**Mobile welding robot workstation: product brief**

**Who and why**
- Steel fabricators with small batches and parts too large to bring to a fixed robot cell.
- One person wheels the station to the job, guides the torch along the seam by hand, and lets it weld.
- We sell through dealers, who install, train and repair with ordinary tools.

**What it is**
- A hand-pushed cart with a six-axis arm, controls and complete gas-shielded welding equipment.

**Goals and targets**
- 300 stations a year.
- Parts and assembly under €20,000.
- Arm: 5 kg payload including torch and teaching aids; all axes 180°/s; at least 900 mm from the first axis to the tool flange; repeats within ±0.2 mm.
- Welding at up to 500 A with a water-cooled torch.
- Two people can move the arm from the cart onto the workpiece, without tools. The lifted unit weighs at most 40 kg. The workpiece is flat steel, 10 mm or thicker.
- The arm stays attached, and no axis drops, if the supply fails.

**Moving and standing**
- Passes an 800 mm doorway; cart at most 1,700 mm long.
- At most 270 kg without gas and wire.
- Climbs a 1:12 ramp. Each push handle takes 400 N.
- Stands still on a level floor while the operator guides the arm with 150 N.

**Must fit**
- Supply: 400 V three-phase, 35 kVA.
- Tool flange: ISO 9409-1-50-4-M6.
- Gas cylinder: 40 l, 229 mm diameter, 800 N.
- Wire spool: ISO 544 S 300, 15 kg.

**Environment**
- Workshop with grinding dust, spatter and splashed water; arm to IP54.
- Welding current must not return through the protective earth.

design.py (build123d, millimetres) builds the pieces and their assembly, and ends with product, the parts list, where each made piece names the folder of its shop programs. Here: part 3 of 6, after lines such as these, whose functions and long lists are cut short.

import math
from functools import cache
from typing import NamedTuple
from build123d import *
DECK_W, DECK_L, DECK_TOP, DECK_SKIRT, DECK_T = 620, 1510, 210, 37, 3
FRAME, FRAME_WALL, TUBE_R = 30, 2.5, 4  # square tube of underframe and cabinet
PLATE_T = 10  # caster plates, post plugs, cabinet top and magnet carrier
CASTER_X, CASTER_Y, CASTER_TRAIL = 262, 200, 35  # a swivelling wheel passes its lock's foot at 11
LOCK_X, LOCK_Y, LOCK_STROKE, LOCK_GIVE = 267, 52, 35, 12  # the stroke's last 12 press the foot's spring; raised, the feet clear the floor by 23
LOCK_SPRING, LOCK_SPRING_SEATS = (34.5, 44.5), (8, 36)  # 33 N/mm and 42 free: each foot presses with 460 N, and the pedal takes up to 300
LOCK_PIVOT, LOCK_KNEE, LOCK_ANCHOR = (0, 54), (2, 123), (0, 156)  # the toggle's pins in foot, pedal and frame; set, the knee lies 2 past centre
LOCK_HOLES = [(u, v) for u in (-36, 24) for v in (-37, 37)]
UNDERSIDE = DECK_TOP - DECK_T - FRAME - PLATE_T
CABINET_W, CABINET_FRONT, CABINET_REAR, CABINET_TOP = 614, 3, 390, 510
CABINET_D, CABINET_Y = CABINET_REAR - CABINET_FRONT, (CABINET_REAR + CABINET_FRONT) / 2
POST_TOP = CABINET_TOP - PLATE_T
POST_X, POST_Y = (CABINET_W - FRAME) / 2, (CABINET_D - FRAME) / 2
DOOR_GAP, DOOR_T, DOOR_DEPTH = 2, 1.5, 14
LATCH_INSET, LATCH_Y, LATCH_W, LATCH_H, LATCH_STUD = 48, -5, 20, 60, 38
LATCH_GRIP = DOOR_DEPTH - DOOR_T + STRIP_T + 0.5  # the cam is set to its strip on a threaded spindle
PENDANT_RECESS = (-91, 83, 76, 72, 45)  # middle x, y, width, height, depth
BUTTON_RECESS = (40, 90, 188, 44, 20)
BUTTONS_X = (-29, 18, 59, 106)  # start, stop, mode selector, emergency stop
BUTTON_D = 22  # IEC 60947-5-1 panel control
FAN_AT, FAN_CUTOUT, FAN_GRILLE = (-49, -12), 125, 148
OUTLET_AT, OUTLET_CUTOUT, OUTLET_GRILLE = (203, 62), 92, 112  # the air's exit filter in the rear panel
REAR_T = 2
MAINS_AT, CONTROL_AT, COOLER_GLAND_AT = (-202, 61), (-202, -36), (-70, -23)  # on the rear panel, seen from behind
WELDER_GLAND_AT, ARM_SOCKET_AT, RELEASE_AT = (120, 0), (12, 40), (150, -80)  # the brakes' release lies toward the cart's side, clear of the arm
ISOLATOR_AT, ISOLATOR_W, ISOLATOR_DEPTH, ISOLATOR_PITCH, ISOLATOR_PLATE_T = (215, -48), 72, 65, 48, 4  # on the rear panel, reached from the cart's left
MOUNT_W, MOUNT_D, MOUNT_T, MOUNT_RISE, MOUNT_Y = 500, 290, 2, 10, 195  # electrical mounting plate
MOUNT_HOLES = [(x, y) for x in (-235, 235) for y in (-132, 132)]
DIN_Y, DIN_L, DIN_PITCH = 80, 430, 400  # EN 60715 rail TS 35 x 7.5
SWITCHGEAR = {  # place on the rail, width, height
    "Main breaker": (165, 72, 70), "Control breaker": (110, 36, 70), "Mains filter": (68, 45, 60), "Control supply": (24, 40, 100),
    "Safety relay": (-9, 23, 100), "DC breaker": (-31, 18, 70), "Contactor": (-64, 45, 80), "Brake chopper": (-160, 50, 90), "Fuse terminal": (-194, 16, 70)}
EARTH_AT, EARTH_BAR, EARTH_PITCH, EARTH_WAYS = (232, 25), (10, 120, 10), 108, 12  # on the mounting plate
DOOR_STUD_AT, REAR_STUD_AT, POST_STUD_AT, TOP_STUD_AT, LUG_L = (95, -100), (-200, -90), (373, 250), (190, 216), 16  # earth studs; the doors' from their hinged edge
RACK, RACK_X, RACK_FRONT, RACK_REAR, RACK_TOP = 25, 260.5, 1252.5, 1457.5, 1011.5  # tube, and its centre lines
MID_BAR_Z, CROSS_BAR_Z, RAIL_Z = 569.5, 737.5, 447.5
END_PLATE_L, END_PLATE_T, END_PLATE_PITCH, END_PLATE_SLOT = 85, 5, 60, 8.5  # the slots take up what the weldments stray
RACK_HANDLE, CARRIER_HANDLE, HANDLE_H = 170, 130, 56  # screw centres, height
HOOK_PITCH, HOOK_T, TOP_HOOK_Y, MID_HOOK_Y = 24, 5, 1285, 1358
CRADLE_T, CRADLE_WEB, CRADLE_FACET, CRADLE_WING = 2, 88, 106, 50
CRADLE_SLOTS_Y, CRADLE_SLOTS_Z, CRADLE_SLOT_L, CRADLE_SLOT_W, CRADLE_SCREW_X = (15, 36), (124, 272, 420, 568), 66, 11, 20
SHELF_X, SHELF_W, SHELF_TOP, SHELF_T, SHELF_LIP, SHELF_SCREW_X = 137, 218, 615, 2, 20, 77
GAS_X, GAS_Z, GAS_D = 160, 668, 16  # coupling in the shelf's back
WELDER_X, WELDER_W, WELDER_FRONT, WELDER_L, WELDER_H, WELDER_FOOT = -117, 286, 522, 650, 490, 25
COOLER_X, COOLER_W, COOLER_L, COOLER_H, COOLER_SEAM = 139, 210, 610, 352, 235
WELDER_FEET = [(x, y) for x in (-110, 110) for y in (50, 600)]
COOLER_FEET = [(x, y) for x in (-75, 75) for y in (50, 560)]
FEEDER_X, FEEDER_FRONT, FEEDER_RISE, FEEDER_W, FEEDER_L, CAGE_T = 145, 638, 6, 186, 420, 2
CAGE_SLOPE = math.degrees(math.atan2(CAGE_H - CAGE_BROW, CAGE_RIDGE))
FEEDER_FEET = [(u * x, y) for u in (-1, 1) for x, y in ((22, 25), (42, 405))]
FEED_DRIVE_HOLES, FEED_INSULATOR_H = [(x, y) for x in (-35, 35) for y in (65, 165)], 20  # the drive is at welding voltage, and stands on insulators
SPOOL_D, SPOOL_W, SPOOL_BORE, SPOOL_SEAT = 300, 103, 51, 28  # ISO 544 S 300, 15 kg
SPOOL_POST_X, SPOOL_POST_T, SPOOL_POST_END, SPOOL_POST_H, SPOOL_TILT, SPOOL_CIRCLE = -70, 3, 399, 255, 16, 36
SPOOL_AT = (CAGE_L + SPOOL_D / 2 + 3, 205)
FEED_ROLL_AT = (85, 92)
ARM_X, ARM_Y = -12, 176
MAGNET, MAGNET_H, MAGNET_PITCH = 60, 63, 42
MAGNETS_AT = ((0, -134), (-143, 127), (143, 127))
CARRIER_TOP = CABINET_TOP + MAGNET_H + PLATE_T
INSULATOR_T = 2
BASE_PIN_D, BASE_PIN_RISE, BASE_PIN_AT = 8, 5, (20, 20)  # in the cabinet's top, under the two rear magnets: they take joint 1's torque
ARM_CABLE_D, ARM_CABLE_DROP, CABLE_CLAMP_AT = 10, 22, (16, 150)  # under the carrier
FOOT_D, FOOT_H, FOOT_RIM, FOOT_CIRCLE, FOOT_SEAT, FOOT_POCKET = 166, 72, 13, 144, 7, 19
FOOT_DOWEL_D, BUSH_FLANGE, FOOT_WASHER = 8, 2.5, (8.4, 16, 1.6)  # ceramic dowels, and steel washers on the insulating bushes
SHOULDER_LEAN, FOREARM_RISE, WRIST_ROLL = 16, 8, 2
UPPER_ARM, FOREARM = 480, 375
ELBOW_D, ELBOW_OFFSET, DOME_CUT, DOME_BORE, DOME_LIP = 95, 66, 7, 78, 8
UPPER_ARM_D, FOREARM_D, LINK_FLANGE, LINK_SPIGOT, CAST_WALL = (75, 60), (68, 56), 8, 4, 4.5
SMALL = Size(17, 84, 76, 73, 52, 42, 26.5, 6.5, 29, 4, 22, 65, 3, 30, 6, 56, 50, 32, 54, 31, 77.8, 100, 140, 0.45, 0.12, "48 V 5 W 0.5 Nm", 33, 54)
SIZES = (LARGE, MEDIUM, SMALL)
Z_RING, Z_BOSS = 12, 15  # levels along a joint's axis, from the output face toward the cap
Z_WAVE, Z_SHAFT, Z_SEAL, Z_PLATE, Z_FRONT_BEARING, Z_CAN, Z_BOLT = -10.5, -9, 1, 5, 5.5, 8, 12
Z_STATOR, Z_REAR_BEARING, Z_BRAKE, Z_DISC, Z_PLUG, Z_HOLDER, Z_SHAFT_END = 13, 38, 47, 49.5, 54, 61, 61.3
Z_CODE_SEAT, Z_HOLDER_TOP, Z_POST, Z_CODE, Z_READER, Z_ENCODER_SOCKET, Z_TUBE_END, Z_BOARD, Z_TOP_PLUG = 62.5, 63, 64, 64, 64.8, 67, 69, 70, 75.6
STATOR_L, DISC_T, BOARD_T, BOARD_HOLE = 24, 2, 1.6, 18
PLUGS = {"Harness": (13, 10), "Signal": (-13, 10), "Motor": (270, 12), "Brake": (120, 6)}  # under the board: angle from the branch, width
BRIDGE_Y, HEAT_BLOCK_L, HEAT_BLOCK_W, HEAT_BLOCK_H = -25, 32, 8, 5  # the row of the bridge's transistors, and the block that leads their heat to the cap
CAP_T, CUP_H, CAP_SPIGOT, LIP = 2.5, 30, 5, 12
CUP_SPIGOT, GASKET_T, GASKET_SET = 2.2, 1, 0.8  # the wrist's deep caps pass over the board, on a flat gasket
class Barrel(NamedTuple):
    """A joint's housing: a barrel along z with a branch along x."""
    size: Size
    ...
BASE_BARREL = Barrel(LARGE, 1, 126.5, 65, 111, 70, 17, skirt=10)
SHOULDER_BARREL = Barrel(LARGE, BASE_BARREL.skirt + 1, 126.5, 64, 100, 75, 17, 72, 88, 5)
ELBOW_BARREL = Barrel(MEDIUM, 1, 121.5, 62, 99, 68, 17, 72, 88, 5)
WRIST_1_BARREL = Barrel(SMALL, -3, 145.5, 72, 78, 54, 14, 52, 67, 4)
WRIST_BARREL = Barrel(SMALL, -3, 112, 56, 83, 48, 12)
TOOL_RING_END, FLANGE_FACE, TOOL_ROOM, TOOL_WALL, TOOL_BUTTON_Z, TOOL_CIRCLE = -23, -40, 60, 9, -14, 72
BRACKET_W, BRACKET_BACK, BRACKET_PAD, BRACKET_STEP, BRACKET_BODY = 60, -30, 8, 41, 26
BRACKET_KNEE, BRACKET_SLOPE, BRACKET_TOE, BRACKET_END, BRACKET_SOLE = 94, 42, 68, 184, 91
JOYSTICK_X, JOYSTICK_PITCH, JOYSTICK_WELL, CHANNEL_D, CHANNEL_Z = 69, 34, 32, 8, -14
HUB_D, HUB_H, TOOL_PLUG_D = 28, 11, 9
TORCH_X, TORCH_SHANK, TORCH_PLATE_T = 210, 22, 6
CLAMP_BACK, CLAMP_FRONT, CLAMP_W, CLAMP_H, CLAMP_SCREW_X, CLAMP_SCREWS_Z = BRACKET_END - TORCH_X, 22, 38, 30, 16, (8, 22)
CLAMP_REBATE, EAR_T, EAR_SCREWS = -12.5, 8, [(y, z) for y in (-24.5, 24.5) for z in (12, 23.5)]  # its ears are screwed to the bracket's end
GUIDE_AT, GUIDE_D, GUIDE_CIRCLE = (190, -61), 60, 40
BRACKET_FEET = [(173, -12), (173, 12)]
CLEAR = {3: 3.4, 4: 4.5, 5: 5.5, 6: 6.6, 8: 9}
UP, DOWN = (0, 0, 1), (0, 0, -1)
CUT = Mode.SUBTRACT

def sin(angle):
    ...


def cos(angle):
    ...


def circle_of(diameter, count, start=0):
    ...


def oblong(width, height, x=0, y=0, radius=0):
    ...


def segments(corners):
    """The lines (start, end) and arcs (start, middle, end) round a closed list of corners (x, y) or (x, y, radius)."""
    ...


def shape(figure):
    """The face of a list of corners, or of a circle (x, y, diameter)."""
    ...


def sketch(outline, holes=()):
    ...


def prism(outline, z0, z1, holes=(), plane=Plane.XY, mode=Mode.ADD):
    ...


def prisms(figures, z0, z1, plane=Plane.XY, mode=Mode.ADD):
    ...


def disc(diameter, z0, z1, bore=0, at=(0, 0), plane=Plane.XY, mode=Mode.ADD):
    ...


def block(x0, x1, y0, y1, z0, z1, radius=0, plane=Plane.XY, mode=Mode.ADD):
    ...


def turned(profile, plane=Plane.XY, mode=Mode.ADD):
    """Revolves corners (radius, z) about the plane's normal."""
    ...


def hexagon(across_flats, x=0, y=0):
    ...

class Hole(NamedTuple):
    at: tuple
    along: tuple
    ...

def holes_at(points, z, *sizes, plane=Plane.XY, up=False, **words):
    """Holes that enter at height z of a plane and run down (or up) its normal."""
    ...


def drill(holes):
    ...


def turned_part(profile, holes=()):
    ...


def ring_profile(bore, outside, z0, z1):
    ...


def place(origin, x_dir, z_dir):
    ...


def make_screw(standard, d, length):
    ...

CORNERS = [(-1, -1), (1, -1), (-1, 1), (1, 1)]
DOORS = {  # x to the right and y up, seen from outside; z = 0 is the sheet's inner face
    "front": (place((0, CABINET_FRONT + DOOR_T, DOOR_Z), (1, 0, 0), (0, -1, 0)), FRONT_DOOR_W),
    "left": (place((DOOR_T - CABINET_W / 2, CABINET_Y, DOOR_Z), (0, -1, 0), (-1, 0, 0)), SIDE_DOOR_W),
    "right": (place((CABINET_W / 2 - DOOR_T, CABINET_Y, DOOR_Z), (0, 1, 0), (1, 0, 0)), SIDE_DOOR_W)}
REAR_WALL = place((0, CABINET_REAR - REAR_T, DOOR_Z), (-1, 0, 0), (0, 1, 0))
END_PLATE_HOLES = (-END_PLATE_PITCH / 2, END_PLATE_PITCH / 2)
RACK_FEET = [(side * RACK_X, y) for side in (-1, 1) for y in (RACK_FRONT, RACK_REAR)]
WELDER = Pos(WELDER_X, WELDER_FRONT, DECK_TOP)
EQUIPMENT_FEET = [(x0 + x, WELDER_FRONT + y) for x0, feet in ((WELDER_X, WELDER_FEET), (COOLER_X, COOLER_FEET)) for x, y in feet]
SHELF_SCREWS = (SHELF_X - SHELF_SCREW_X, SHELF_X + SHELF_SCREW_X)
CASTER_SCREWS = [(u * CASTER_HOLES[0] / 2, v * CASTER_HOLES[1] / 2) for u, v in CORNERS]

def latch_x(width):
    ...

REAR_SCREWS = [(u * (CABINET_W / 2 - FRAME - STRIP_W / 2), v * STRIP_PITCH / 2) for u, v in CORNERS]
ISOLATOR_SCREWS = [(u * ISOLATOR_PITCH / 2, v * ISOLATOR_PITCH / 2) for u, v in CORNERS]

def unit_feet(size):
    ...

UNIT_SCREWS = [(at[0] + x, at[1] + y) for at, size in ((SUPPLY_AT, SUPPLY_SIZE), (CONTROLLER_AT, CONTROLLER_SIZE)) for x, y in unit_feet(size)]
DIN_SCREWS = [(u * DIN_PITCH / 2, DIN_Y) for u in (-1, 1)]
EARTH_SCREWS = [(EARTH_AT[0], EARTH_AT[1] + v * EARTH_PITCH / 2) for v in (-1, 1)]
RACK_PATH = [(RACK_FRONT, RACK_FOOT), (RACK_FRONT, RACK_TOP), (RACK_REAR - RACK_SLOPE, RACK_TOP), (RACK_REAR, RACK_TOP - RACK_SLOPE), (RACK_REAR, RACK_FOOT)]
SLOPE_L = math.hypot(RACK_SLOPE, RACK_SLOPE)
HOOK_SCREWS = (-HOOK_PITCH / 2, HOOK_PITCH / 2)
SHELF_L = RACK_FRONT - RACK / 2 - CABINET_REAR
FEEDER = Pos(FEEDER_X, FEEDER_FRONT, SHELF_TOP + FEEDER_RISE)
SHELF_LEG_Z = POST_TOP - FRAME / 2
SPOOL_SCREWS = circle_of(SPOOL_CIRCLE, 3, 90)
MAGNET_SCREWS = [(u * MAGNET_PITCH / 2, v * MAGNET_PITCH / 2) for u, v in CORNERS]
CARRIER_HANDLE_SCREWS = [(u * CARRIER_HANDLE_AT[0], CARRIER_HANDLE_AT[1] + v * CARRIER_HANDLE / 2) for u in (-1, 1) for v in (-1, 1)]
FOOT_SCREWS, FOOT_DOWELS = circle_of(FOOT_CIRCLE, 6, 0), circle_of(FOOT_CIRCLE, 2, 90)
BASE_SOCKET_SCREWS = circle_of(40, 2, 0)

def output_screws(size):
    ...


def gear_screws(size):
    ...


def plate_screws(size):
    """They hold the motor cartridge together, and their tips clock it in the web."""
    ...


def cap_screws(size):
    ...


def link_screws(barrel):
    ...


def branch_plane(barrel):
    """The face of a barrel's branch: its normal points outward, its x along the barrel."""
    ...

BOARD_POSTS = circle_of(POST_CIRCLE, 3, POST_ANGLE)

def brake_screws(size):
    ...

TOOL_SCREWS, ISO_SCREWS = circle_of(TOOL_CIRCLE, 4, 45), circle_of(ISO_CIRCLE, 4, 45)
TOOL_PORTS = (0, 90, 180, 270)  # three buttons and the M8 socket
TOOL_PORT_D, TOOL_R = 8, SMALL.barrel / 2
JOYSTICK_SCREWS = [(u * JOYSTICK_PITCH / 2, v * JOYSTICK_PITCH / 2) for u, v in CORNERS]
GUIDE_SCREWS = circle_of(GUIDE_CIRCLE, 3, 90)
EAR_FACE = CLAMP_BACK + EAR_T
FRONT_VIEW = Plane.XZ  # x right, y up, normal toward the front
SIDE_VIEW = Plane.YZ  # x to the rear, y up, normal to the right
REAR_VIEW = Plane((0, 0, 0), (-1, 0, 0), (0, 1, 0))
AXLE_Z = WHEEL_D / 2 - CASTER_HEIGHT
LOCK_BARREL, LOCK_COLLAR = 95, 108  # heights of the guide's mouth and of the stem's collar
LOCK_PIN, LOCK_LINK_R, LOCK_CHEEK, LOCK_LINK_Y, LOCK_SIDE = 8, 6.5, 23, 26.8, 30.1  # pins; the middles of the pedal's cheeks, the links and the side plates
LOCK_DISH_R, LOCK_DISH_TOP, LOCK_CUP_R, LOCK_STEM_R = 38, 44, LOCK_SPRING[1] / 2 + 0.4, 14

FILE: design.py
def make_lock_foot():
    """The lower dish, which slides in the stem against the spring; raised, it hangs by its plunger's head"""
    seat, head = LOCK_SPRING_SEATS[0], LOCK_DISH_TOP + LOCK_GIVE
    return turned_part([(0, 0), (LOCK_DISH_R, 0, 2), (LOCK_DISH_R, 8, 3), (24, 19), (LOCK_CUP_R, 19), (LOCK_CUP_R, seat), (8, seat), (8, head), (10, head), (10, head + 4), (0, head + 4)])


def make_lock_dish():
    seat = LOCK_SPRING_SEATS[1]
    return turned_part([(LOCK_CUP_R, 25), (LOCK_DISH_R, 25, 2), (LOCK_DISH_R, 33, 3), (24, LOCK_DISH_TOP), (LOCK_STEM_R, LOCK_DISH_TOP), (LOCK_STEM_R, seat), (LOCK_CUP_R, seat)])


def make_lock_stem():
    foot, room = LOCK_SPRING_SEATS[1], LOCK_DISH_TOP + LOCK_GIVE + 10
    with BuildPart() as stem:
        turned([(8.05, foot), (LOCK_STEM_R, foot), (LOCK_STEM_R, LOCK_COLLAR), (16.4, LOCK_COLLAR), (16.4, LOCK_COLLAR + 5), (0, LOCK_COLLAR + 5),
                (0, room), (10.1, room), (10.1, LOCK_DISH_TOP), (8.05, LOCK_DISH_TOP)])
        for side in (-1, 1):
            disc(LOCK_PIN, *sorted((side * 11, side * (LOCK_CHEEK + 3))), at=LOCK_PIVOT, plane=FRONT_VIEW)
            disc(LOCK_PIN + 4, *sorted((side * 11, side * (LOCK_CHEEK - 2.1))), at=LOCK_PIVOT, plane=FRONT_VIEW)
    return stem.part


def make_lock_pedal():
    """Waisted behind the tread, so that it rises past the deck's edge"""
    cheek = [(9, 130, 5), (-46, 132, 8), (-50, 70, 25), (0, 43, 25), (50, 66), (126, 111), (126, 116), (89, 116), (82, 104), (66, 97), (22, 93, 10), (-22, 93, 8), (-22, 116, 5), (9, 116, 5)]
    with BuildPart() as pedal:
        for side in (-1, 1):
            prism(cheek, side * LOCK_CHEEK - 2, side * LOCK_CHEEK + 2, [(*LOCK_PIVOT, LOCK_PIN + 0.1)], FRONT_VIEW)
            disc(LOCK_PIN, *sorted((side * LOCK_CHEEK, side * (LOCK_LINK_Y + 1.5))), at=LOCK_KNEE, plane=FRONT_VIEW)
        block(89, 126, -LOCK_CHEEK, LOCK_CHEEK, 111, 116)
        prisms([oblong(4, 2 * LOCK_CHEEK, x, 0) for x in range(94, 124, 9)], 116, 117.5)
    return pedal.part


def make_lock_link():
    """Two links on one shaft."""
    length = math.dist(LOCK_KNEE, LOCK_ANCHOR)
    plane = Plane(FRONT_VIEW.location * Pos(*LOCK_ANCHOR) * Rot(0, 0, math.degrees(math.asin(LOCK_KNEE[0] / length))))
    with BuildPart() as link:
        disc(LOCK_PIN, -LOCK_SIDE - 2.5, LOCK_SIDE + 2.5, plane=plane)
        for side in (-1, 1):
            prism(oblong(2 * LOCK_LINK_R, length + 2 * LOCK_LINK_R, 0, -length / 2, LOCK_LINK_R), side * LOCK_LINK_Y - 1.5, side * LOCK_LINK_Y + 1.5, [(0, -length, LOCK_PIN + 0.1)], plane)
    return link.part


def handle_holes(centres):
    return holes_at([(v * centres / 2, 0) for v in (-1, 1)], 0, 6, 14, "tap", up=True)


def make_handle(centres):
    x = centres / 2
    with BuildPart() as handle:
        prism([(-x - 8, 0), (-x - 8, HANDLE_H, 16), (x + 8, HANDLE_H, 16), (x + 8, 0), (x - 8, 0), (x - 8, HANDLE_H - 13, 6), (8 - x, HANDLE_H - 13, 6), (8 - x, 0)], -10, 10, plane=FRONT_VIEW)
        fillet([e for face in handle.faces().filter_by(Plane.XZ) for e in face.edges() if e.center().Z > 0.1], 3)
        drill(handle_holes(centres))
    return handle.part


def make_cable_hook():
    """Its back lies on z = 0, with y up."""
    line = [(5.5, -30), (5.5, -120, 12), (66, -76)]
    with BuildPart() as hook:
        prism([(-22, 12, 4), (-22, -14), (-12, -50, 3), (12, -50, 3), (22, -14), (22, 12, 4)], 0, HOOK_T, [(x, 0, CLEAR[5]) for x in HOOK_SCREWS])
        block(-11, 11, -49, -25, HOOK_T, 9)
        for side in (-1, 1):
            plane = Plane((side * 8, 0, 0), UP, (-1, 0, 0))
            path = plane * Wire([Edge.make_line(*s) if len(s) == 2 else Edge.make_three_point_arc(*s) for s in segments(line)[:-1]])
            sweep(Plane(path @ 0, z_dir=path % 0) * shape((0, 0, 4.6)), path)
    return hook.part


def make_latch():
    with BuildPart() as latch:
        prism(oblong(LATCH_W + 6, 2 * LATCH_STUD + 12, radius=3), -2, 0, [(0, v * LATCH_STUD, CLEAR[3]) for v in (-1, 1)])
        block(-LATCH_W / 2, LATCH_W / 2, -LATCH_H / 2, LATCH_H / 2, 0.05 - LATCH_GRIP, DOOR_T + 1, 1)
        block(-6, 6, -25, -10, -2, DOOR_T + 1, 2, mode=CUT)
        turned([(0, -LATCH_GRIP), (5.05, -LATCH_GRIP), (5.05, -1.05), (7.05, -1.05), (7.05, 3), (0, 3)], mode=CUT)
    return latch.part


def make_latch_cam():
    with BuildPart() as cam:
        turned([(0, -LATCH_GRIP), (5, -LATCH_GRIP), (5, -1), (7, -1), (7, DOOR_T + 1), (0, DOOR_T + 1)])
        block(-9, 38, -8, 8, -LATCH_GRIP - 3, -LATCH_GRIP, 4)
        prisms([[(u * 3, -LATCH_GRIP), (u * 8, -LATCH_GRIP), (u * 8, -LATCH_GRIP - 1.5)] for u in (-1, 1)], 12, 38, plane=Plane.YZ, mode=CUT)  # ramps draw the door in
        block(-1, 1, -4, 4, 0, DOOR_T + 1, mode=CUT)
    return cam.part


def make_filter_fan():
    half, body = FAN_GRILLE / 2, FAN_CUTOUT / 2 - 0.3
    with BuildPart() as fan:
        block(-half, half, -half, half, DOOR_T, DOOR_T + 8, 3)
        block(-body, body, -body, body, -55, DOOR_T, 2)
        disc(114, -55, DOOR_T + 8, mode=CUT)
        block(-body, body, -3, 3, -50, -46)
        disc(44, -50, -25)
        for k in range(7):
            prism(oblong(34, 1.5, 37, 0), -48, -27, plane=Plane(Rot(0, 0, 360 * k / 7) * Pos(0, 0, -37) * Rot(35, 0, 0) * Pos(0, 0, 37)))
        prisms([[(y, 9), (y + 4, 9), (y - 5, 19), (y - 8, 19)] for y in range(-64, 71, 12)], -half, half, SIDE_VIEW)
        prisms([[(v * body, -0.1), (v * (body + 0.9), -0.1), (v * body, -5)] for v in (-1, 1)], -15, 15, SIDE_VIEW)
    return fan.part


def make_exit_filter():
    half, body = OUTLET_GRILLE / 2, OUTLET_CUTOUT / 2 - 0.3
    with BuildPart() as outlet:
        block(-half, half, -half, half, REAR_T, REAR_T + 8, 3)
        block(-body, body, -body, body, -12, REAR_T, 2)
        block(3 - body, body - 3, 3 - body, body - 3, -12, REAR_T + 8, mode=CUT)
        prisms([[(y, 3), (y + 4, 3), (y - 3, 10), (y - 6, 10)] for y in range(-36, 43, 8)], -body, body, SIDE_VIEW)
        prisms([[(v * body, -0.1), (v * (body + 0.9), -0.1), (v * body, -5)] for v in (-1, 1)], -15, 15, SIDE_VIEW)
    return outlet.part


BUTTON_BACK = -42


def panel_part(d, head, back=BUTTON_BACK, bore=0):
    """A control, socket or gland for a round hole; z = 0 is the panel's face."""
    return turned_part([(bore / 2, back), (d / 2 - 1, back), (d / 2 - 1, -12), (d / 2, -12), (d / 2, 0), *head, (bore / 2, head[-1][1])])


def make_push_button():
    return panel_part(BUTTON_D, [(15, 0), (15, 9), (12, 10), (12, 13, 1), (8, 13.5)])


def make_selector():
    with BuildPart() as selector:
        add(panel_part(BUTTON_D, [(15, 0), (15, 9), (13, 10)]))
        block(-3, 3, -13, 13, 10, 22, 2)
    return selector.part


def make_stop_button():
    return panel_part(BUTTON_D, [(15, 0), (15, 9), (9, 10), (9, 16), (20, 16), (20, 25, 5), (6, 28)])


def make_panel_socket(d):
    return panel_part(d, [(d / 2 + 4, 0), (d / 2 + 4, 3), (d / 2 + 1, 3), (d / 2 + 1, 16)], -22)


def make_gland(d, cable):
    with BuildPart() as gland:
        add(panel_part(d, [(d / 2 + 1.5, 0), (d / 2 + 1.5, 20, 5), (d / 2 - 3.5, 24)], -13, cable))
        prism(hexagon(d + 5), 0, 5, [(0, 0, cable)])
    return gland.part


ISOLATOR_TAPS, SHACKLE_AT = holes_at(ISOLATOR_SCREWS, -REAR_T, 4, 9, "tap"), (19, 14)

def make_isolator():
    """Behind the panel, whose face is z = 0; the supply's terminals are on top, and the load's underneath."""
    with BuildPart() as switch:
        prism(oblong(ISOLATOR_W, ISOLATOR_W, radius=3), -REAR_T - ISOLATOR_DEPTH, -REAR_T)
        drill(ISOLATOR_TAPS + holes_at([(0, 0)], -REAR_T, 6.2, 15, "flat", True))
    return switch.part


def make_isolator_plate():
    """When the handle is off, its bar lies against the lug, and a padlock passes both."""
    with BuildPart() as plate:
        prism(oblong(66, 66, radius=4), 0, ISOLATOR_PLATE_T, [(0, 0, 6.1), *[(x, y, CLEAR[4]) for x, y in ISOLATOR_SCREWS]])
        disc(11, 0, 1.5, mode=CUT)
        prism(oblong(14, 18, SHACKLE_AT[0], ISOLATOR_PLATE_T + 9), -9, -5.05, [(*SHACKLE_AT, 8)], FRONT_VIEW)
    return plate.part


def make_isolator_handle():
    foot = ISOLATOR_PLATE_T + 0.05
    with BuildPart() as handle:
        turned([(0, -16), (3, -16), (3, 0.2), (5, 0.2), (5, 1.45), (3, 1.45), (3, foot), (10, foot), (10, 24), (0, 24)])
        block(-5, 5, -27, 27, foot, 32, 3)
        disc(8, -5, 5, at=(-SHACKLE_AT[0], SHACKLE_AT[1]), plane=SIDE_VIEW, mode=CUT)
    return handle.part


def make_gas_inlet():
    return panel_part(GAS_D, [(11, 0), (11, 5), (9, 5), (9, 24)], -22, 5)


def make_tube_plug():
    inside = RACK - 2 * FRAME_WALL + 0.04
    with BuildPart() as plug:
        prism(oblong(RACK, RACK, radius=TUBE_R), 0, 3)
        prism(oblong(inside, inside, radius=TUBE_R - FRAME_WALL), -12, 0, [oblong(inside - 4, inside - 4, radius=1)])
    return plug.part


def make_cable_clamp():
    """Hangs from z = 0, round a cable along y."""
    with BuildPart() as clamp:
        prism(oblong(CABLE_CLAMP_AT[0] + 8, 12, CABLE_CLAMP_AT[0] / 2 + 3), -2, 0, [(CABLE_CLAMP_AT[0], 0, CLEAR[5])])
        block(-1, 1, -6, 6, ARM_CABLE_D / 2 + 1 - ARM_CABLE_DROP, -2)
        disc(ARM_CABLE_D + 4, -6, 6, ARM_CABLE_D, (0, -ARM_CABLE_DROP), FRONT_VIEW)
    return clamp.part


def unit_holes(size):
    return holes_at(unit_feet(size), 0, 4, 7, "tap", up=True)


def make_cased_unit(size):
    """A supply or controller with its terminals on a ledge at the rear."""
    x, y, high = size[0] / 2, size[1] / 2, size[2]
    with BuildPart() as unit:
        block(-x, x, -y, y, 0, high, 2)
        block(-x, x, y - 16, y, high - 14, high, mode=CUT)
        block(10 - x, x - 10, y - 13, y - 3, high - 14, high - 4)
        prisms([oblong(4, y, u, -10, 2) for u in range(20 - int(x), int(x) - 15, 12)], high - 1.5, high, mode=CUT)
        drill(unit_holes(size))
    return unit.part


def make_din_rail():
    half = [(13.5, 0), (13.5, 6.5), (17.5, 6.5), (17.5, 7.5), (12.5, 7.5), (12.5, 1)]
    with BuildPart() as rail:
        prism(half + [(-u, v) for u, v in half[::-1]], -DIN_L / 2, DIN_L / 2, plane=SIDE_VIEW)
        drill(holes_at([(x, 0) for x, _ in DIN_SCREWS], 1, CLEAR[4], 1))
    return rail.part


TERMINAL_Y, TERMINAL_DROP = 34, 22


def make_switchgear(name):
    _, width, high = SWITCHGEAR[name]
    half = [(17.5, 7.5), (17.5, 6.5), (16, 6.5), (16, 4), (43, 4), (43, high - TERMINAL_DROP), (23, high - TERMINAL_DROP), (23, high)]
    with BuildPart() as device:
        prism(half + [(-u, v) for u, v in half[::-1]], -width / 2, width / 2, plane=SIDE_VIEW)
        if "breaker" in name:
            block(3 - width / 2, width / 2 - 3, 2, 10, high, high + 7)
    return device.part


def make_earth_bar():
    with BuildPart() as bar:
        prism(oblong(*EARTH_BAR[:2]), 0, EARTH_BAR[2], [(0, v * EARTH_PITCH / 2, CLEAR[4]) for v in (-1, 1)])
    return bar.part


def make_earth_lug():
    with BuildPart() as lug:
        disc(10, 0, 1.5, 5.3)
        block(4, LUG_L, -2.5, 2.5, 0, 1.5)
        block(8, LUG_L, -2.5, 2.5, 1.5, 5)
    return lug.part


def case_holes(feet):
    return holes_at(feet, 0, 6, 15, "tap", up=True)


WELDER_SEAM, WELDER_INLET = 311, (-3, 130)


def make_power_source():
    x, top, foot, bevel = WELDER_W / 2, WELDER_H, WELDER_FOOT, 14
    front, panel = FRONT_VIEW, -18
    section = [(-x, foot), (x, foot), (x, top - bevel), (x - bevel / 2, top), (bevel / 2 - x, top), (-x, top - bevel)]
    vents = [(14 * i + 3, 185 + 14 * j, 9) for i in range(-7, 8) for j in range(-8, 9) if abs(i) + abs(j) <= 11]
    with BuildPart() as case:
        prism(section, 3 - WELDER_L, 0, plane=front)
        prism([(3 - x, WELDER_SEAM), (x - 3, WELDER_SEAM), (x - 3, top - bevel), (x - bevel, top - 3), (bevel - x, top - 3), (3 - x, top - bevel)], panel, 0, plane=front, mode=CUT)
        block(-112, -42, 366, 430, panel, panel + 2, 3, front)  # mains terminal cover, on its flange
        prism([(-panel, 370), (-4, 370, 8), (-4, 426, 18), (-panel, 426)], -108, -46, plane=SIDE_VIEW)
        prism([(38, 450), (38, 396), (46, 380), (92, 380), (100, 396), (100, 450)], panel, 5, plane=front)  # breaker cover
        chamfer(case.faces().filter_by(Plane.XZ).sort_by(Axis.Y)[0].edges(), 4)
        block(55, 90, 355, 376, panel, -6, 2, front)
        block(42, 100, 331, 349, panel, -10, 2, front)  # cord grip
        block(-27, 7, 355, 369, panel, -12, 1, front)
        prisms([(u, v, 8) for u, v in ((24, 449), (24, 385), (120, 352), (-103, 328), (-120, 413), (-120, 392), (109, 445))], panel, panel + 2.5, front)
        prisms([(u, v, 5) for u, v in ((37, 367), (102, 367), (109, 327), (-24, 412))], panel, panel + 1.5, front)
        prisms([(56, 340, 7), (86, 340, 7), (-18, 362, 5), (-2, 362, 5)], panel, -8, front)
        prisms([v for v in vents if math.dist(v[:2], WELDER_INLET) > 25], -6, 0, front, CUT)
        disc(30, 0, 14, at=WELDER_INLET, plane=front)
        prisms([(u * (x - 12), 295, 11) for u in (-1, 1)], 0, 2.5, front)
        for side in (-1, 1):
            block(side * x - 0.8, side * x + 0.8, 0, WELDER_L, WELDER_SEAM - 1, WELDER_SEAM + 1, mode=CUT)
            prisms([(y, z, 9) for y in (34, 320, 612) for z in (40, 300)], side * x - 1.5, side * x + 1.5, SIDE_VIEW)
        prisms([(u * 91, y, 14) for u in (-1, 1) for y in (55, 615)], top, top + 0.8)
        prisms([(u, v, 36) for u, v in WELDER_FEET], 0, foot)
        drill(case_holes(WELDER_FEET))
    return case.part


WELDER_OUTLETS, OUTLET_RISE, OUTLET_BORE = [(x, 65) for x in (-90, -25, 90)], 18, 13  # electrode, feeder's control and work; bayonet sockets 70-95 to IEC 60974-12
BAYONET_LEAD = 4
WELDING_LEAD_OUT, WELDING_BOOT = 32, 75  # the angled plug stands 48 out, and 30 clear of a cylinder


def make_welder_panel():
    x, top, face = WELDER_W / 2 - 3, WELDER_H - 4, WELDER_L
    with BuildPart() as panel:
        prism([(-x, WELDER_FOOT), (x, WELDER_FOOT), (x, top - 10), (x - 5, top), (5 - x, top), (-x, top - 10)], face - 3, face, plane=REAR_VIEW)
        prisms([oblong(60, 30, u, 410) for u in (-90, -15)] + [oblong(10, 10, u, v) for u in (55, 85) for v in (345, 365, 405)], face, face + 2, REAR_VIEW)
        prisms([(u, 350, 24) for u in (-100, -50, 0)], face, face + 16, REAR_VIEW)
        prisms([[(face, z), (face + 10, z - 4), (face + 10, z), (face, z + 12)] for z in range(120, 300, 25)], 12 - x, x - 12, SIDE_VIEW)
        prisms([(u + 7 * (z == 101), z, 5) for u in range(-119, 120, 14) for z in (93, 101, 109, *range(136, 300, 25))], face - 1.5, face, REAR_VIEW, CUT)
        prisms([(u, v, 36) for u, v in WELDER_OUTLETS], face, face + OUTLET_RISE, REAR_VIEW)
        prisms([(u, v, OUTLET_BORE) for u, v in WELDER_OUTLETS], face, face + OUTLET_RISE, REAR_VIEW, CUT)
    return panel.part


def make_welding_plug():
    """z = 0 lies on the outlet, and its lead leaves upward."""
    pin, end = OUTLET_BORE / 2, WELDING_LEAD_OUT + 16
    with BuildPart() as plug:
        turned([(0, 1 - OUTLET_RISE), (pin - 1, 1 - OUTLET_RISE), (pin, 2 - OUTLET_RISE), (pin, 0), (16, 0), (16, end, 8), (0, end)])
        turned([(0, 0), (14, 0), (14, WELDING_BOOT - 30), (10.5, WELDING_BOOT), (0, WELDING_BOOT)], Plane((0, 0, WELDING_LEAD_OUT), (1, 0, 0), (0, 1, 0)))
    return plug.part


COOLER_INLET, COOLER_PORTS = (-69, 107), [(70, 270), (45, 270)]
FLOW_LEAD_X, FLOW_LEAD_Z, FLOW_LEAD_OUT = (-69, 120), 50, 25  # the flow switch's lead, on cooler and power source


def make_cooler():
    x = COOLER_W / 2
    with BuildPart() as case:
        block(-x, x, 0, COOLER_L, 15, COOLER_SEAM, 3)
        prisms([oblong(150, 8, 0, z, 4) for z in range(50, 220, 18)], COOLER_L - 5, COOLER_L, REAR_VIEW, CUT)
        disc(24, 0, 12, at=COOLER_INLET, plane=FRONT_VIEW)
        prisms([(y, 130, 9) for y in (35, COOLER_L - 35)], x, x + 1.5, SIDE_VIEW)
        prisms([(u, v, 30) for u, v in COOLER_FEET], 0, 15)
        drill(case_holes(COOLER_FEET))
    return case.part


def make_cooler_lid():
    x = COOLER_W / 2
    with BuildPart() as lid:
        prism([(-x, COOLER_SEAM), (x, COOLER_SEAM), (x, COOLER_H, 8), (-x, COOLER_H, 8)], 0, COOLER_L, plane=REAR_VIEW)
        prisms([(y, COOLER_SEAM + 12, 9) for y in (35, COOLER_L / 2, COOLER_L - 35)], x, x + 1.5, SIDE_VIEW)
        prisms([(u, v, 16) for u, v in COOLER_PORTS], COOLER_L, COOLER_L + 14, REAR_VIEW)
        disc(40, COOLER_L, COOLER_L + 12, at=(-50, 310), plane=REAR_VIEW)
    return lid.part


FEED_SOLE = CAGE_T + FEED_INSULATOR_H
FEED_DRIVE_TAPS = holes_at(FEED_DRIVE_HOLES, FEED_SOLE, 5, 8, "tap", up=True)
ROLL_FACE = 40


def make_feed_drive():
    y, z = FEED_ROLL_AT
    desk, motor = Plane(Pos(0, 92, 193) * Rot(CAGE_SLOPE + 8, 0, 0)), Plane((0, 108, 100), (0, 1, 0), (1, 0, 0))
    with BuildPart() as drive:
        block(-45, 45, 50, 180, FEED_SOLE, FEED_SOLE + 10, 4)
        block(-30, 22, 75, 150, FEED_SOLE + 10, 185, 8)
        turned([(0, -63), (7, -63), (8, -66), (14, -66), (16, -60), (30, -60), (34, -56), (75, -54, 6), (75, -30, 4), (0, -30)], motor)  # printed motor
        prisms([(u, v, 6) for u, v in circle_of(48, 6)], -62, -60, motor)
        prism([(42, 60, 20), (75, FEED_SOLE + 2, 20), (178, FEED_SOLE + 2, 12), (178, 185, 12), (42, 185, 12)], 22, ROLL_FACE, plane=SIDE_VIEW)
        prisms([(y + 50, z, 30), (y, z + 31, 30), (y + 50, z + 31, 30), (y + 25, z - 28, 36)], ROLL_FACE, ROLL_FACE + 18, SIDE_VIEW)
        block(ROLL_FACE, ROLL_FACE + 20, 55, 165, 146, 168, 4)  # pressure arms
        turned([(0, 2), (13, 2), (17, 8), (17, 52), (10, 56), (10, 70), (0, 70)], Plane((54, 0, 170), (1, 0, 0), (0, 1, 0)))  # their adjuster
        block(ROLL_FACE, 62, 14, 62, 92, 124, 3)  # torch socket
        disc(9, 124, 134, at=(51, 24))
        block(-58, 52, -52, 48, -22, 12, 4, desk)  # control box
        prisms([(-25, v, 26) for v in (-26, 22)], 12, 26, desk)
        prisms([(25, v, 14) for v in (-26, 22)], 12, 19, desk)
        turned([(0, 26), (7.05, 26), (7.05, 30.05), (5.05, 30.05), (5.05, ROLL_FACE), (0, ROLL_FACE)], Plane((0, y, z), (0, 1, 0), (1, 0, 0)), CUT)
        drill(FEED_DRIVE_TAPS)
    return drive.part


def make_feed_roll():
    return turned_part([(0, 26.1), (7, 26.1), (7, 30), (5, 30), (5, ROLL_FACE + 0.1), (15, ROLL_FACE + 0.1), (15, 50.4), (14.3, 51), (15, 51.6), (15, 56), (8, 56), (8, 64), (0, 64)])


SPOOL_TAPS = holes_at(SPOOL_SCREWS, 0, 6, 17, "tap", up=True)


def make_spool_holder():
    """y is up; spindle, braked sleeve and nut are one piece"""
    axis, r, end = Plane(Pos(0, 0, 14) * Rot(-SPOOL_TILT, 0, 0)), (SPOOL_BORE - 1) / 2, SPOOL_SEAT + SPOOL_W + 1
    with BuildPart() as holder:
        disc(64, 0, 18)
        turned([(0, 0), (30, 0), (30, SPOOL_SEAT), (r, SPOOL_SEAT), (r, end), (29, end), (29, end + 8), (20, end + 8), (20, end + 20), (0, end + 20)], axis)
        block(-7, 7, -34, 42, end + 8, end + 18, 3, axis)
        drill(SPOOL_TAPS)
    return holder.part


MAGNET_BAR_Z = MAGNET_H + PLATE_T + 20
MAGNET_TAPS = holes_at(MAGNET_SCREWS, MAGNET_H, 6, 13, "tap")


def make_magnet():
    with BuildPart() as magnet:
        prism(oblong(MAGNET, MAGNET, radius=8), 0, MAGNET_H)
        turned([(0, 6), (18.05, 6), (18.05, 50.05), (6.05, 50.05), (6.05, MAGNET_H), (0, MAGNET_H)], mode=CUT)
        drill(MAGNET_TAPS + holes_at([BASE_PIN_AT], 0, BASE_PIN_D + 0.1, BASE_PIN_RISE + 1, "flat", True, sink=BASE_PIN_D + 2, up=True))
    return magnet.part


def make_magnet_lever():
    top = MAGNET_H + PLATE_T
    with BuildPart() as lever:
        turned([(0, 6.05), (18, 6.05), (18, 50), (6, 50), (6, top + 2), (10, top + 2), (10, top + 32, 3), (0, top + 32)])
        disc(7, -10, 10, at=(0, MAGNET_BAR_Z), plane=SIDE_VIEW, mode=CUT)
    return lever.part


def make_base_socket():
    """An angled socket under the carrier, with its mouth to the rear."""
    with BuildPart() as socket:
        prism(oblong(52, 28, radius=5), -3, 0, [(x, y, CLEAR[4]) for x, y in BASE_SOCKET_SCREWS])
        disc(22, -34, 8)
        disc(22, 0, 50, at=(0, -ARM_CABLE_DROP), plane=REAR_VIEW)
    return socket.part


def make_tool_port(head):
    return turned_part([(0, -15), (TOOL_PORT_D / 2, -15), (TOOL_PORT_D / 2, 0), (5.5, 0), (5.5, 1.5), (3.5, 1.5), (3.5, head), (0, head)])


def make_tool_hub():
    """Its socket looks down through the flange."""
    return turned_part([(TOOL_PLUG_D / 2 - 1, 0), (HUB_D / 2, 0), (HUB_D / 2, HUB_H), (0, HUB_H), (0, 5), (TOOL_PLUG_D / 2 - 1, 5)])


def make_tool_plug():
    r = TOOL_PLUG_D / 2
    return turned_part([(0, -12), (r - 2, -12), (r, -8), (r, 0), (r - 0.99, 0), (r - 0.99, 4), (r - 1.5, 4.5), (0, 4.5)])


def make_channel_plug():
    r = CHANNEL_D / 2 + 0.02
    return turned_part([(0, -5), (r - 0.5, -5), (r, -4), (r, 0), (r + 1.5, 0), (r + 1.5, 2.5, 1), (0, 2.5)])


def make_joystick():
    boot = [(18, 3), (18, 8), (13, 10), (15, 14), (9, 17), (11, 21), (6, 24), (7, 28), (4, 30), (4, 40)]
    with BuildPart() as stick:
        prism(oblong(44, 44, radius=4), 0, 3, [(x, y, CLEAR[3]) for x, y in JOYSTICK_SCREWS])
        turned([(0, -14), (11, -14), (11, 3), *boot, (14, 42), (11, 66, 3), (0, 66)])
    return stick.part


def make_teach_keypad():
    """On the bracket's slope: x down it, z out of it."""
    with BuildPart() as keypad:
        block(4, 92, -26, 26, 0, 1.5, 3)
        prisms([(x, y, 10) for x in (58, 76) for y in (-13, 13)], 1.5, 3.5)
        prisms([(x, y, 3.5) for x in (8, 88) for y in (-22, 22)], 1.5, 2.3)  # screw heads
    return keypad.part


def make_teach_display():
    with BuildPart() as display:
        block(10, 42, -15, 15, 1.5, 3, 1)
    return display.part


GUIDE_TAPS = holes_at(GUIDE_SCREWS, 0, 4, 8, "tap", up=True)


def make_guide_base():
    with BuildPart() as base:
        disc(GUIDE_D, 0, 10)
        disc(14, 10, 72)
        disc(GUIDE_D - 6, 43, 46)  # top plate, and its screws' heads
        prisms([(u, v, 4.5) for u, v in circle_of(GUIDE_D - 16, 4, 45)], 46, 46.8)
        drill(GUIDE_TAPS)
    return base.part


def make_guide_body():
    with BuildPart() as body:
        disc(GUIDE_D - 4, 10, 34, 14)
        block(-8, 14, -34, -22, 11, 27, 2)
        prism([(6, -34, 2), (33, -31, 20), (40, 36, 3), (33, 36, 3), (26, -22, 12), (6, -26)], 13, 21)  # enabling lever
    return body.part


def make_guide_ring():
    return turned_part(ring_profile(14, GUIDE_D - 2, 34, 43))


def make_guide_grip():
    return turned_part([(0, 72), (6.5, 72), (9, 122, 3), (8, 127), (0, 127)])


TORCH_BODY_TOP, HOSE_L, NECK_D = 152, 288, 14  # the torch's z = 0 is the clamp's underside


def make_torch_body():
    with BuildPart() as torch:
        turned([(NECK_D / 2, 0), (TORCH_SHANK / 2, 0), (TORCH_SHANK / 2, CLAMP_H), (20, CLAMP_H), (22.5, CLAMP_H + 4), (25, 110, 200), (24.5, 138), (21, TORCH_BODY_TOP),
                (12, TORCH_BODY_TOP), (12, TORCH_BODY_TOP - 15), (2, TORCH_BODY_TOP - 15), (2, 12), (NECK_D / 2, 12)])
        prism([(-22, 112), (-40, 104), (-30, 72), (-22, 70)], -8, 8, plane=FRONT_VIEW)  # trigger
        drill([Hole((26 * cos(-40), 26 * sin(-40), z), (-cos(-40), -sin(-40), 0), 9, 7, "flat", True) for z in (42, 126)])
    return torch.part


def make_torch_hose():
    ribs = [point for z in range(2, HOSE_L - 24, 6) for point in ((14.5, z), (16, z + 1), (16, z + 3.5), (14.5, z + 4.5))]
    return turned_part([(4, -14), (12, -14), (12, 0), (14.5, 0), *ribs, (14.5, HOSE_L - 23), (16, HOSE_L - 23), (16, HOSE_L), (4, HOSE_L)])


NECK_STRAIGHT, NECK_R, NECK_BEND = 72, 75, 35
NECK_END = Vector(-NECK_R * (1 - cos(NECK_BEND)), 0, -NECK_STRAIGHT - NECK_R * sin(NECK_BEND))
NECK_WAY = Vector(-sin(NECK_BEND), 0, -cos(NECK_BEND))


def make_torch_neck():
    with BuildPart() as neck:
        turned([(2, 11), (NECK_D / 2, 11), (NECK_D / 2, 0), (8, 0), (8, -NECK_STRAIGHT), (2, -NECK_STRAIGHT)])
        revolve(Plane.XY.offset(-NECK_STRAIGHT) * sketch((0, 0, 16), [(0, 0, 4)]), Axis((-NECK_R, 0, -NECK_STRAIGHT), (0, 1, 0)), NECK_BEND)
        turned([(2, 0), (8, 0), (8, 2), (12.5, 2, 1), (12.5, 12, 2), (4, 12), (3, 15), (0.7, 15)], Plane(NECK_END, (0, 1, 0), NECK_WAY))  # nozzle nut and contact tip
    return neck.part


# ================================================================ where everything lies
class Joint(NamedTuple):
    number: int
    name: str
    barrel: Barrel
    frame: Location  # of the housing
    output: Location  # of the face that the gear's output is screwed to
    housed: str  # the body that holds the motor
    driven: str  # the body on the gear's output
    range: tuple

    @property
    def size(self):
        return self.barrel.size

    @property
    def rotor(self):
        return f"{self.name} rotor"

    @property
    def axis(self):
        return Plane(self.frame).z_dir

    @property
    def motor(self):
        return self.frame * Pos(0, 0, self.size.web)

    @property
    def cap(self):
        return self.frame * Pos(0, 0, self.barrel.rear + GASKET_SET * (self.barrel == WRIST_BARREL))

    def plug(self, name):
        return self.motor * Rot(0, 0, PLUGS[name][0]) * Pos(self.size.harness, 0, 0)

    def own(self, piece, count=1):
        """Its copies of a piece that comes in three sizes."""
        first = [j for j in JOINTS if j.size == self.size].index(self) * count
        return [f"{piece} {self.size.name}-{first + k + 1}" for k in range(count)]

    def common(self, piece, count=1):
        return [f"{piece}-{(self.number - 1) * count + k + 1}" for k in range(count)]

    def point(self, x, y, z):
        return (self.frame * Pos(x, y, z)).position


CARRIER_AT = Pos(ARM_X, ARM_Y, CARRIER_TOP - PLATE_T)
FOOT_AT = Pos(ARM_X, ARM_Y, CARRIER_TOP + INSULATOR_T + FOOT_H)
UPPER_WAY, FORE_WAY = Vector(0, sin(SHOULDER_LEAN), cos(SHOULDER_LEAN)), Vector(0, -cos(FOREARM_RISE), sin(FOREARM_RISE))
RIGHT, LEFT, BACK, FORWARD = (1, 0, 0), (-1, 0, 0), (0, 1, 0), (0, -1, 0)
SHOULDER = FOOT_AT.position + Vector(BASE_BARREL.face, 0, BASE_BARREL.branch_z)
ELBOW = SHOULDER + UPPER_WAY * UPPER_ARM + Vector(SHOULDER_BARREL.branch_z - ELBOW_BARREL.branch_z, 0, 0)
WRIST_1 = ELBOW + FORE_WAY * FOREARM + Vector(WRIST_1_BARREL.branch_z - ELBOW_OFFSET, 0, 0)
WRIST_2 = WRIST_1 + Vector(WRIST_BARREL.face, -WRIST_BARREL.branch_z, 0)
TOOL_UP = Vector(-sin(WRIST_ROLL), 0, cos(WRIST_ROLL))
WRIST_3 = WRIST_2 + Vector(0, -WRIST_BARREL.face, 0) - TOOL_UP * WRIST_BARREL.branch_z
ELBOW_BEND = 90 + SHOULDER_LEAN - FOREARM_RISE
JOINTS = [  # the arm's own ranges, as on a beam; the controller's safe zones keep it off cabinet and rack, and with this tool hold wrist 3 to 105 either way, where hose and joystick clear the wrist
    Joint(1, "base", BASE_BARREL, FOOT_AT, FOOT_AT, "link 1", "cart", (-175, 175)),
    Joint(2, "shoulder", SHOULDER_BARREL, place(SHOULDER, UPPER_WAY, RIGHT), place(SHOULDER, UP, RIGHT), "link 2", "link 1", (SHOULDER_LEAN - 175, SHOULDER_LEAN + 175)),
    Joint(3, "elbow", ELBOW_BARREL, place(ELBOW, -UPPER_WAY, RIGHT), place(ELBOW, FORE_WAY, RIGHT), "link 2", "link 3", (-155 - ELBOW_BEND, 155 - ELBOW_BEND)),
    Joint(4, "wrist 1", WRIST_1_BARREL, place(WRIST_1, -FORE_WAY, LEFT), place(WRIST_1, BACK, LEFT), "link 3", "link 4", (-180, 180)),
    Joint(5, "wrist 2", WRIST_BARREL, place(WRIST_2, LEFT, BACK), place(WRIST_2, TOOL_UP, BACK), "link 4", "link 5", (-180, 180)),
    Joint(6, "wrist 3", WRIST_BARREL, place(WRIST_3, BACK, TOOL_UP), place(WRIST_3, FORWARD, TOOL_UP), "link 5", "link 6", (-360, 360))]
J1, J2, J3, J4, J5, J6 = JOINTS
COOLED = (J1, J2, J3)  # the wrist's bridges lose half a watt, and need no block
HEAT_PATHS = [j.motor * Pos(0, BRIDGE_Y - 2, Z_BOARD + BOARD_T) for j in COOLED]
FLIP = Rot(180, 0, 0)
UPPER_ARM_AT = J2.frame * branch_plane(SHOULDER_BARREL).location
TOOL = J6.output * Pos(0, 0, FLANGE_FACE)
TORCH_PLATE_AT = TOOL * Pos(0, 0, -BRACKET_SOLE - TORCH_PLATE_T)
TORCH = TORCH_PLATE_AT * Pos(TORCH_X, 0, 0)
GUIDE = TOOL * Pos(*GUIDE_AT, -BRACKET_SOLE)
KEYPAD = TOOL * Pos(BRACKET_KNEE, 0, 0) * Rot(0, BRACKET_SLOPE, 0)
TOOL_PORTS_AT = [J6.output * Rot(0, 0, a) * place((TOOL_R, 0, TOOL_BUTTON_Z), UP, RIGHT) for a in TOOL_PORTS]
MAGNET_PLACES = [Pos(ARM_X + x, ARM_Y + y, CABINET_TOP) for x, y in MAGNETS_AT]
MAGNET_LEVERS = [at * Rot(0, 0, angle) for at, angle in zip(MAGNET_PLACES, (-90, -60, -120))]

CASTERS = [Pos(u * CASTER_X, DECK_L / 2 + v * (DECK_L / 2 - CASTER_Y), UNDERSIDE) for u, v in CORNERS]
FORKS = [at * Rot(0, 0, 90 * v) for at, (_, v) in zip(CASTERS, CORNERS)]
WHEELS = [at * Pos(CASTER_TRAIL, 0, AXLE_Z) * Rot(90, 0, 0) for at in FORKS]
LOCKS = [Pos(u * LOCK_X, DECK_L / 2 + v * (DECK_L / 2 - LOCK_Y), 0) * Rot(0, 0, 90 - 90 * u) for u, v in CORNERS]
LATCHES = [frame * Pos(latch_x(width), LATCH_Y, 0) for frame, width in DOORS.values()]
PENDANT_BOX_AT = DOORS["left"][0] * Pos(*PENDANT_RECESS[:2], -PENDANT_RECESS[4])
BUTTON_BOX_AT = DOORS["right"][0] * Pos(*BUTTON_RECESS[:2], -BUTTON_RECESS[4])
BUTTONS = [BUTTON_BOX_AT * Pos(x - BUTTON_RECESS[0], 0, DOOR_T) for x in BUTTONS_X]
FAN = DOORS["right"][0] * Pos(*FAN_AT, 0)
MAINS, CONTROL_SOCKET, ARM_SOCKET, WELDER_GLAND, COOLER_GLAND, RELEASE = (REAR_WALL * Pos(*at, REAR_T) for at in (MAINS_AT, CONTROL_AT, ARM_SOCKET_AT, WELDER_GLAND_AT, COOLER_GLAND_AT, RELEASE_AT))
ISOLATOR = REAR_WALL * Pos(*ISOLATOR_AT, REAR_T)
MOUNT = Pos(0, MOUNT_Y, DECK_TOP + MOUNT_RISE + MOUNT_T)  # on the plate's upper face
SWITCHGEAR_AT = {name: MOUNT * Pos(x, DIN_Y, 0) for name, (x, _, _) in SWITCHGEAR.items()}
CONTACTORS = [SWITCHGEAR_AT["Contactor"] * Pos(-46 * k, 0, 0) for k in (0, 1)]
SIDES = (-1, 1)
END_PLATES = [  # z = 0 lies on what the plate is screwed to
    *[Pos(x, y, DECK_TOP) for x, y in RACK_FEET],
    *[place((u * (RACK_X - RACK / 2), RACK_FRONT, CROSS_BAR_Z), (0, -u, 0), (-u, 0, 0)) for u in SIDES],
    *[place((u * (RACK_X + RACK / 2), RACK_FRONT, RAIL_Z), (0, u, 0), (u, 0, 0)) for u in SIDES],
    *[place((u * POST_X, CABINET_REAR, RAIL_Z), LEFT, BACK) for u in SIDES]]
HOOKS = [place((u * (RACK_X + RACK / 2), y, z), (0, u, 0), (u, 0, 0)) for u in SIDES for y, z in ((TOP_HOOK_Y, RACK_TOP), (MID_HOOK_Y, MID_BAR_Z))]
CRADLE_AT = place((0, RACK_FRONT + RACK / 2, DECK_TOP), LEFT, BACK)
SPOOL = FEEDER * Pos(SPOOL_POST_X + SPOOL_POST_T, *SPOOL_AT) * SIDE_VIEW.location
FEED_ROLL = FEEDER * Pos(0, *FEED_ROLL_AT) * SIDE_VIEW.location
GAS_INLET = place((GAS_X, CABINET_REAR + SHELF_L, GAS_Z), LEFT, BACK)
OUTLETS = [WELDER * REAR_VIEW.location * Pos(u, v, WELDER_L + OUTLET_RISE) for u, v in WELDER_OUTLETS]
CRADLE_SEATS = [place((u * CRADLE_SCREW_X, RACK_FRONT + RACK / 2, CROSS_BAR_Z), RIGHT, BACK) for u in SIDES]
SHELF_SEATS = [place((x, y, z), RIGHT, way) for y, z, way in ((CABINET_REAR, SHELF_LEG_Z, BACK), (CABINET_REAR + SHELF_L, CROSS_BAR_Z, FORWARD)) for x in SHELF_SCREWS]
EARTH_STUDS = [  # on the bare inside of the three doors, the rear panel, the frame and the top; the lug's barrel lies along x
    *[frame * place((DOOR_STUD_AT[0] - width / 2, DOOR_STUD_AT[1], 0), LEFT, DOWN) for frame, width in DOORS.values()],
    REAR_WALL * place((*REAR_STUD_AT, 0), FORWARD, DOWN), place((POST_X - FRAME / 2, *POST_STUD_AT), DOWN, LEFT), place((*TOP_STUD_AT, POST_TOP), RIGHT, DOWN)]


def rack_members(k):
    """Both frames' k-th tube, with its +x side outward."""
    (y0, z0), (y1, z1) = RACK_PATH[k], RACK_PATH[k + 1]
    return [place((u * RACK_X, y0, z0), (0, z0 - z1, y1 - y0), (0, y1 - y0, z1 - z0)) for u in SIDES]


RACK_HANDLES = [at * place((RACK / 2, 0, SLOPE_L / 2), UP, RIGHT) for at in rack_members(2)]


def spread(frames, points, z=0, turn=Location()):
    return [frame * Pos(x, y, z) * turn for frame in (frames if isinstance(frames, list) else [frames]) for x, y in points]


def copies(piece, places):
    return [at * piece for at in places]


def frames(size=None, output=False):
    return [j.output if output else j.frame for j in JOINTS if size in (None, j.size)]


def motors(size=None):
    return [j.motor for j in JOINTS if size in (None, j.size)]


def branch(j):
    return j.frame * branch_plane(j.barrel).location


def names(piece, first, last=None):
    """Copies 1 to first, or first to last."""
    return [f"{piece}-{k}" for k in (range(1, first + 1) if last is None else range(first, last + 1))]


END_PLATE_SCREWS, MIDDLE = [(0, v) for v in END_PLATE_HOLES], [(0, 0)]
RIVET_NUTS = [*spread(END_PLATES[:4], END_PLATE_SCREWS), *spread(MOUNT, MOUNT_HOLES, -MOUNT_T - MOUNT_RISE), *spread(END_PLATES[8:], END_PLATE_SCREWS), *SHELF_SEATS, *CRADLE_SEATS, *spread(FEEDER, FEEDER_FEET, -FEEDER_RISE)]
SCREWS = {  # standard, thread, length, places; all that has no lock nut is set with medium threadlocker, and the gears' screws are class 12.9
    "Caster screw": ("ISO4762", 8, 12, spread(CASTERS, CASTER_SCREWS, -4, FLIP)),
    "Floor lock screw": ("ISO4762", 6, 12, spread(LOCKS, LOCK_HOLES, UNDERSIDE - 4, FLIP)),
    "Top screw": ("ISO10642", 8, 20, spread(Pos(0, CABINET_Y, CABINET_TOP), [(u * POST_X, v * POST_Y) for u, v in CORNERS])),
    "Rear panel screw": ("ISO7380", 5, 8, spread(REAR_WALL, REAR_SCREWS, REAR_T)),
    "Isolator screw": ("ISO7380", 4, 12, spread(ISOLATOR, ISOLATOR_SCREWS, ISOLATOR_PLATE_T)),

    "Mounting screw": ("ISO7380", 5, 8, spread(MOUNT, MOUNT_HOLES)),
    "Unit screw": ("ISO7380", 4, 8, spread(MOUNT, UNIT_SCREWS, -MOUNT_T, FLIP)),
    "Rail screw": ("ISO7380", 4, 10, spread(MOUNT, DIN_SCREWS, 1)),
    "Earth screw": ("ISO7380", 4, 20, spread(MOUNT, EARTH_SCREWS, EARTH_BAR[2])),
    "End plate screw": ("ISO7380", 5, 16, spread(END_PLATES[:4] + END_PLATES[8:], END_PLATE_SCREWS, END_PLATE_T)),
    "Post screw": ("ISO7380", 5, 30, spread(END_PLATES[4:8], END_PLATE_SCREWS, END_PLATE_T)),  # like the hooks' screws, they hold in both walls, which are tapped in one pass
    "Rack handle screw": ("ISO7380", 6, 35, spread(RACK_HANDLES, [(v * RACK_HANDLE / 2, 0) for v in SIDES], -RACK, FLIP)),
    "Hook screw": ("ISO7380", 5, 30, spread(HOOKS, [(x, 0) for x in HOOK_SCREWS], HOOK_T)),
    "Cradle screw": ("ISO7380", 5, 12, spread(CRADLE_SEATS, MIDDLE, CRADLE_T)),
    "Shelf screw": ("ISO7380", 5, 12, spread(SHELF_SEATS, MIDDLE, SHELF_T)),
    "Equipment screw": ("ISO4762", 6, 12, spread(Location(), EQUIPMENT_FEET, DECK_TOP - DECK_T, FLIP)),
    "Feeder screw": ("ISO7380", 5, 20, spread(FEEDER, FEEDER_FEET, CAGE_T)),
    "Feed drive screw": ("ISO7380", 5, 8, spread(FEEDER, FEED_DRIVE_HOLES, 0, FLIP)),
    "Spool holder screw": ("ISO7380", 6, 20, spread(SPOOL, SPOOL_SCREWS, -SPOOL_POST_T - CAGE_T, FLIP)),
    "Magnet screw": ("ISO10642", 6, 20, spread(MAGNET_PLACES, MAGNET_SCREWS, MAGNET_H + PLATE_T)),
    "Carrier handle screw": ("ISO4762", 6, 20, spread(CARRIER_AT, CARRIER_HANDLE_SCREWS, 0, FLIP)),
    "Base socket screw": ("ISO4762", 4, 10, spread(CARRIER_AT, BASE_SOCKET_SCREWS, -3, FLIP)),
    "Cable clamp screw": ("ISO4762", 5, 10, spread(CARRIER_AT, [CABLE_CLAMP_AT], -2, FLIP)),
    "Foot screw": ("ISO4762", 8, 25, spread(FOOT_AT, FOOT_SCREWS, FOOT_SEAT + BUSH_FLANGE + FOOT_WASHER[2] - FOOT_H)),
    **{f"Output screw {s.name}": ("ISO4762", s.output_screw, s.output_length, spread(frames(s, True), output_screws(s), Z_BOSS)) for s in SIZES},
    **{f"Gear screw {s.name}": ("ISO4762", s.bolt, s.bolt_length, spread(motors(s), gear_screws(s), Z_BOLT)) for s in SIZES},
    "Can screw": ("ISO4762", 3, 8, [at for j in JOINTS for at in spread(j.motor, plate_screws(j.size), Z_BOLT)]),
    "Brake screw": ("ISO10642", 3, 20, [at for j in JOINTS for at in spread(j.motor, brake_screws(j.size), Z_HOLDER)]),
    "Board screw": ("ISO4762", 3, 6, spread(motors(), BOARD_POSTS, Z_BOARD + BOARD_T)),
    "Sunk cap screw": ("ISO10642", 3, 8, [at for j in (J1, J2) for at in spread(j.cap, cap_screws(j.size), CAP_T)]),
    "Cap screw": ("ISO7380", 3, 8, [at for j in (J3, J4) for at in spread(j.cap, cap_screws(j.size), CAP_T)]),
    "Wrist cap screw": ("ISO7380", 3, 35, spread([J5.cap, J6.cap], cap_screws(SMALL), CUP_H)),
    "Upper arm screw": ("ISO7380", 5, 16, [at for j in (J2, J3) for at in spread(branch(j), link_screws(j.barrel), LINK_FLANGE)]),
    "Forearm screw": ("ISO7380", 4, 16, spread(branch(J4), link_screws(WRIST_1_BARREL), LINK_FLANGE)),
    "Tool flange screw": ("ISO4762", 5, 20, spread(TOOL, TOOL_SCREWS, 6, FLIP)),
    "Bracket screw": ("ISO10642", 6, 20, spread(TOOL, ISO_SCREWS, -BRACKET_PAD, FLIP)),
    "Joystick screw": ("ISO7380", 3, 8, spread(TOOL * Pos(JOYSTICK_X, 0, 0), JOYSTICK_SCREWS, 3)),
    "Torch plate screw": ("ISO7380", 6, 16, spread(TORCH_PLATE_AT, BRACKET_FEET, 0, FLIP)),
    "Torch fitting screw": ("ISO10642", 4, 12, spread(GUIDE, GUIDE_SCREWS, -TORCH_PLATE_T, FLIP)),
    "Ear screw": ("ISO4762", 5, 20, spread(TORCH * SIDE_VIEW.location, EAR_SCREWS, EAR_FACE)),
    "Clamp screw": ("ISO4762", 4, 30, [TORCH * place((CLAMP_SCREW_X, 4 - CLAMP_W / 2, z), RIGHT, FORWARD) for z in CLAMP_SCREWS_Z])}


def screws(name):
    standard, d, length, places = SCREWS[name]
    return copies(make_screw(standard, d, length), places)
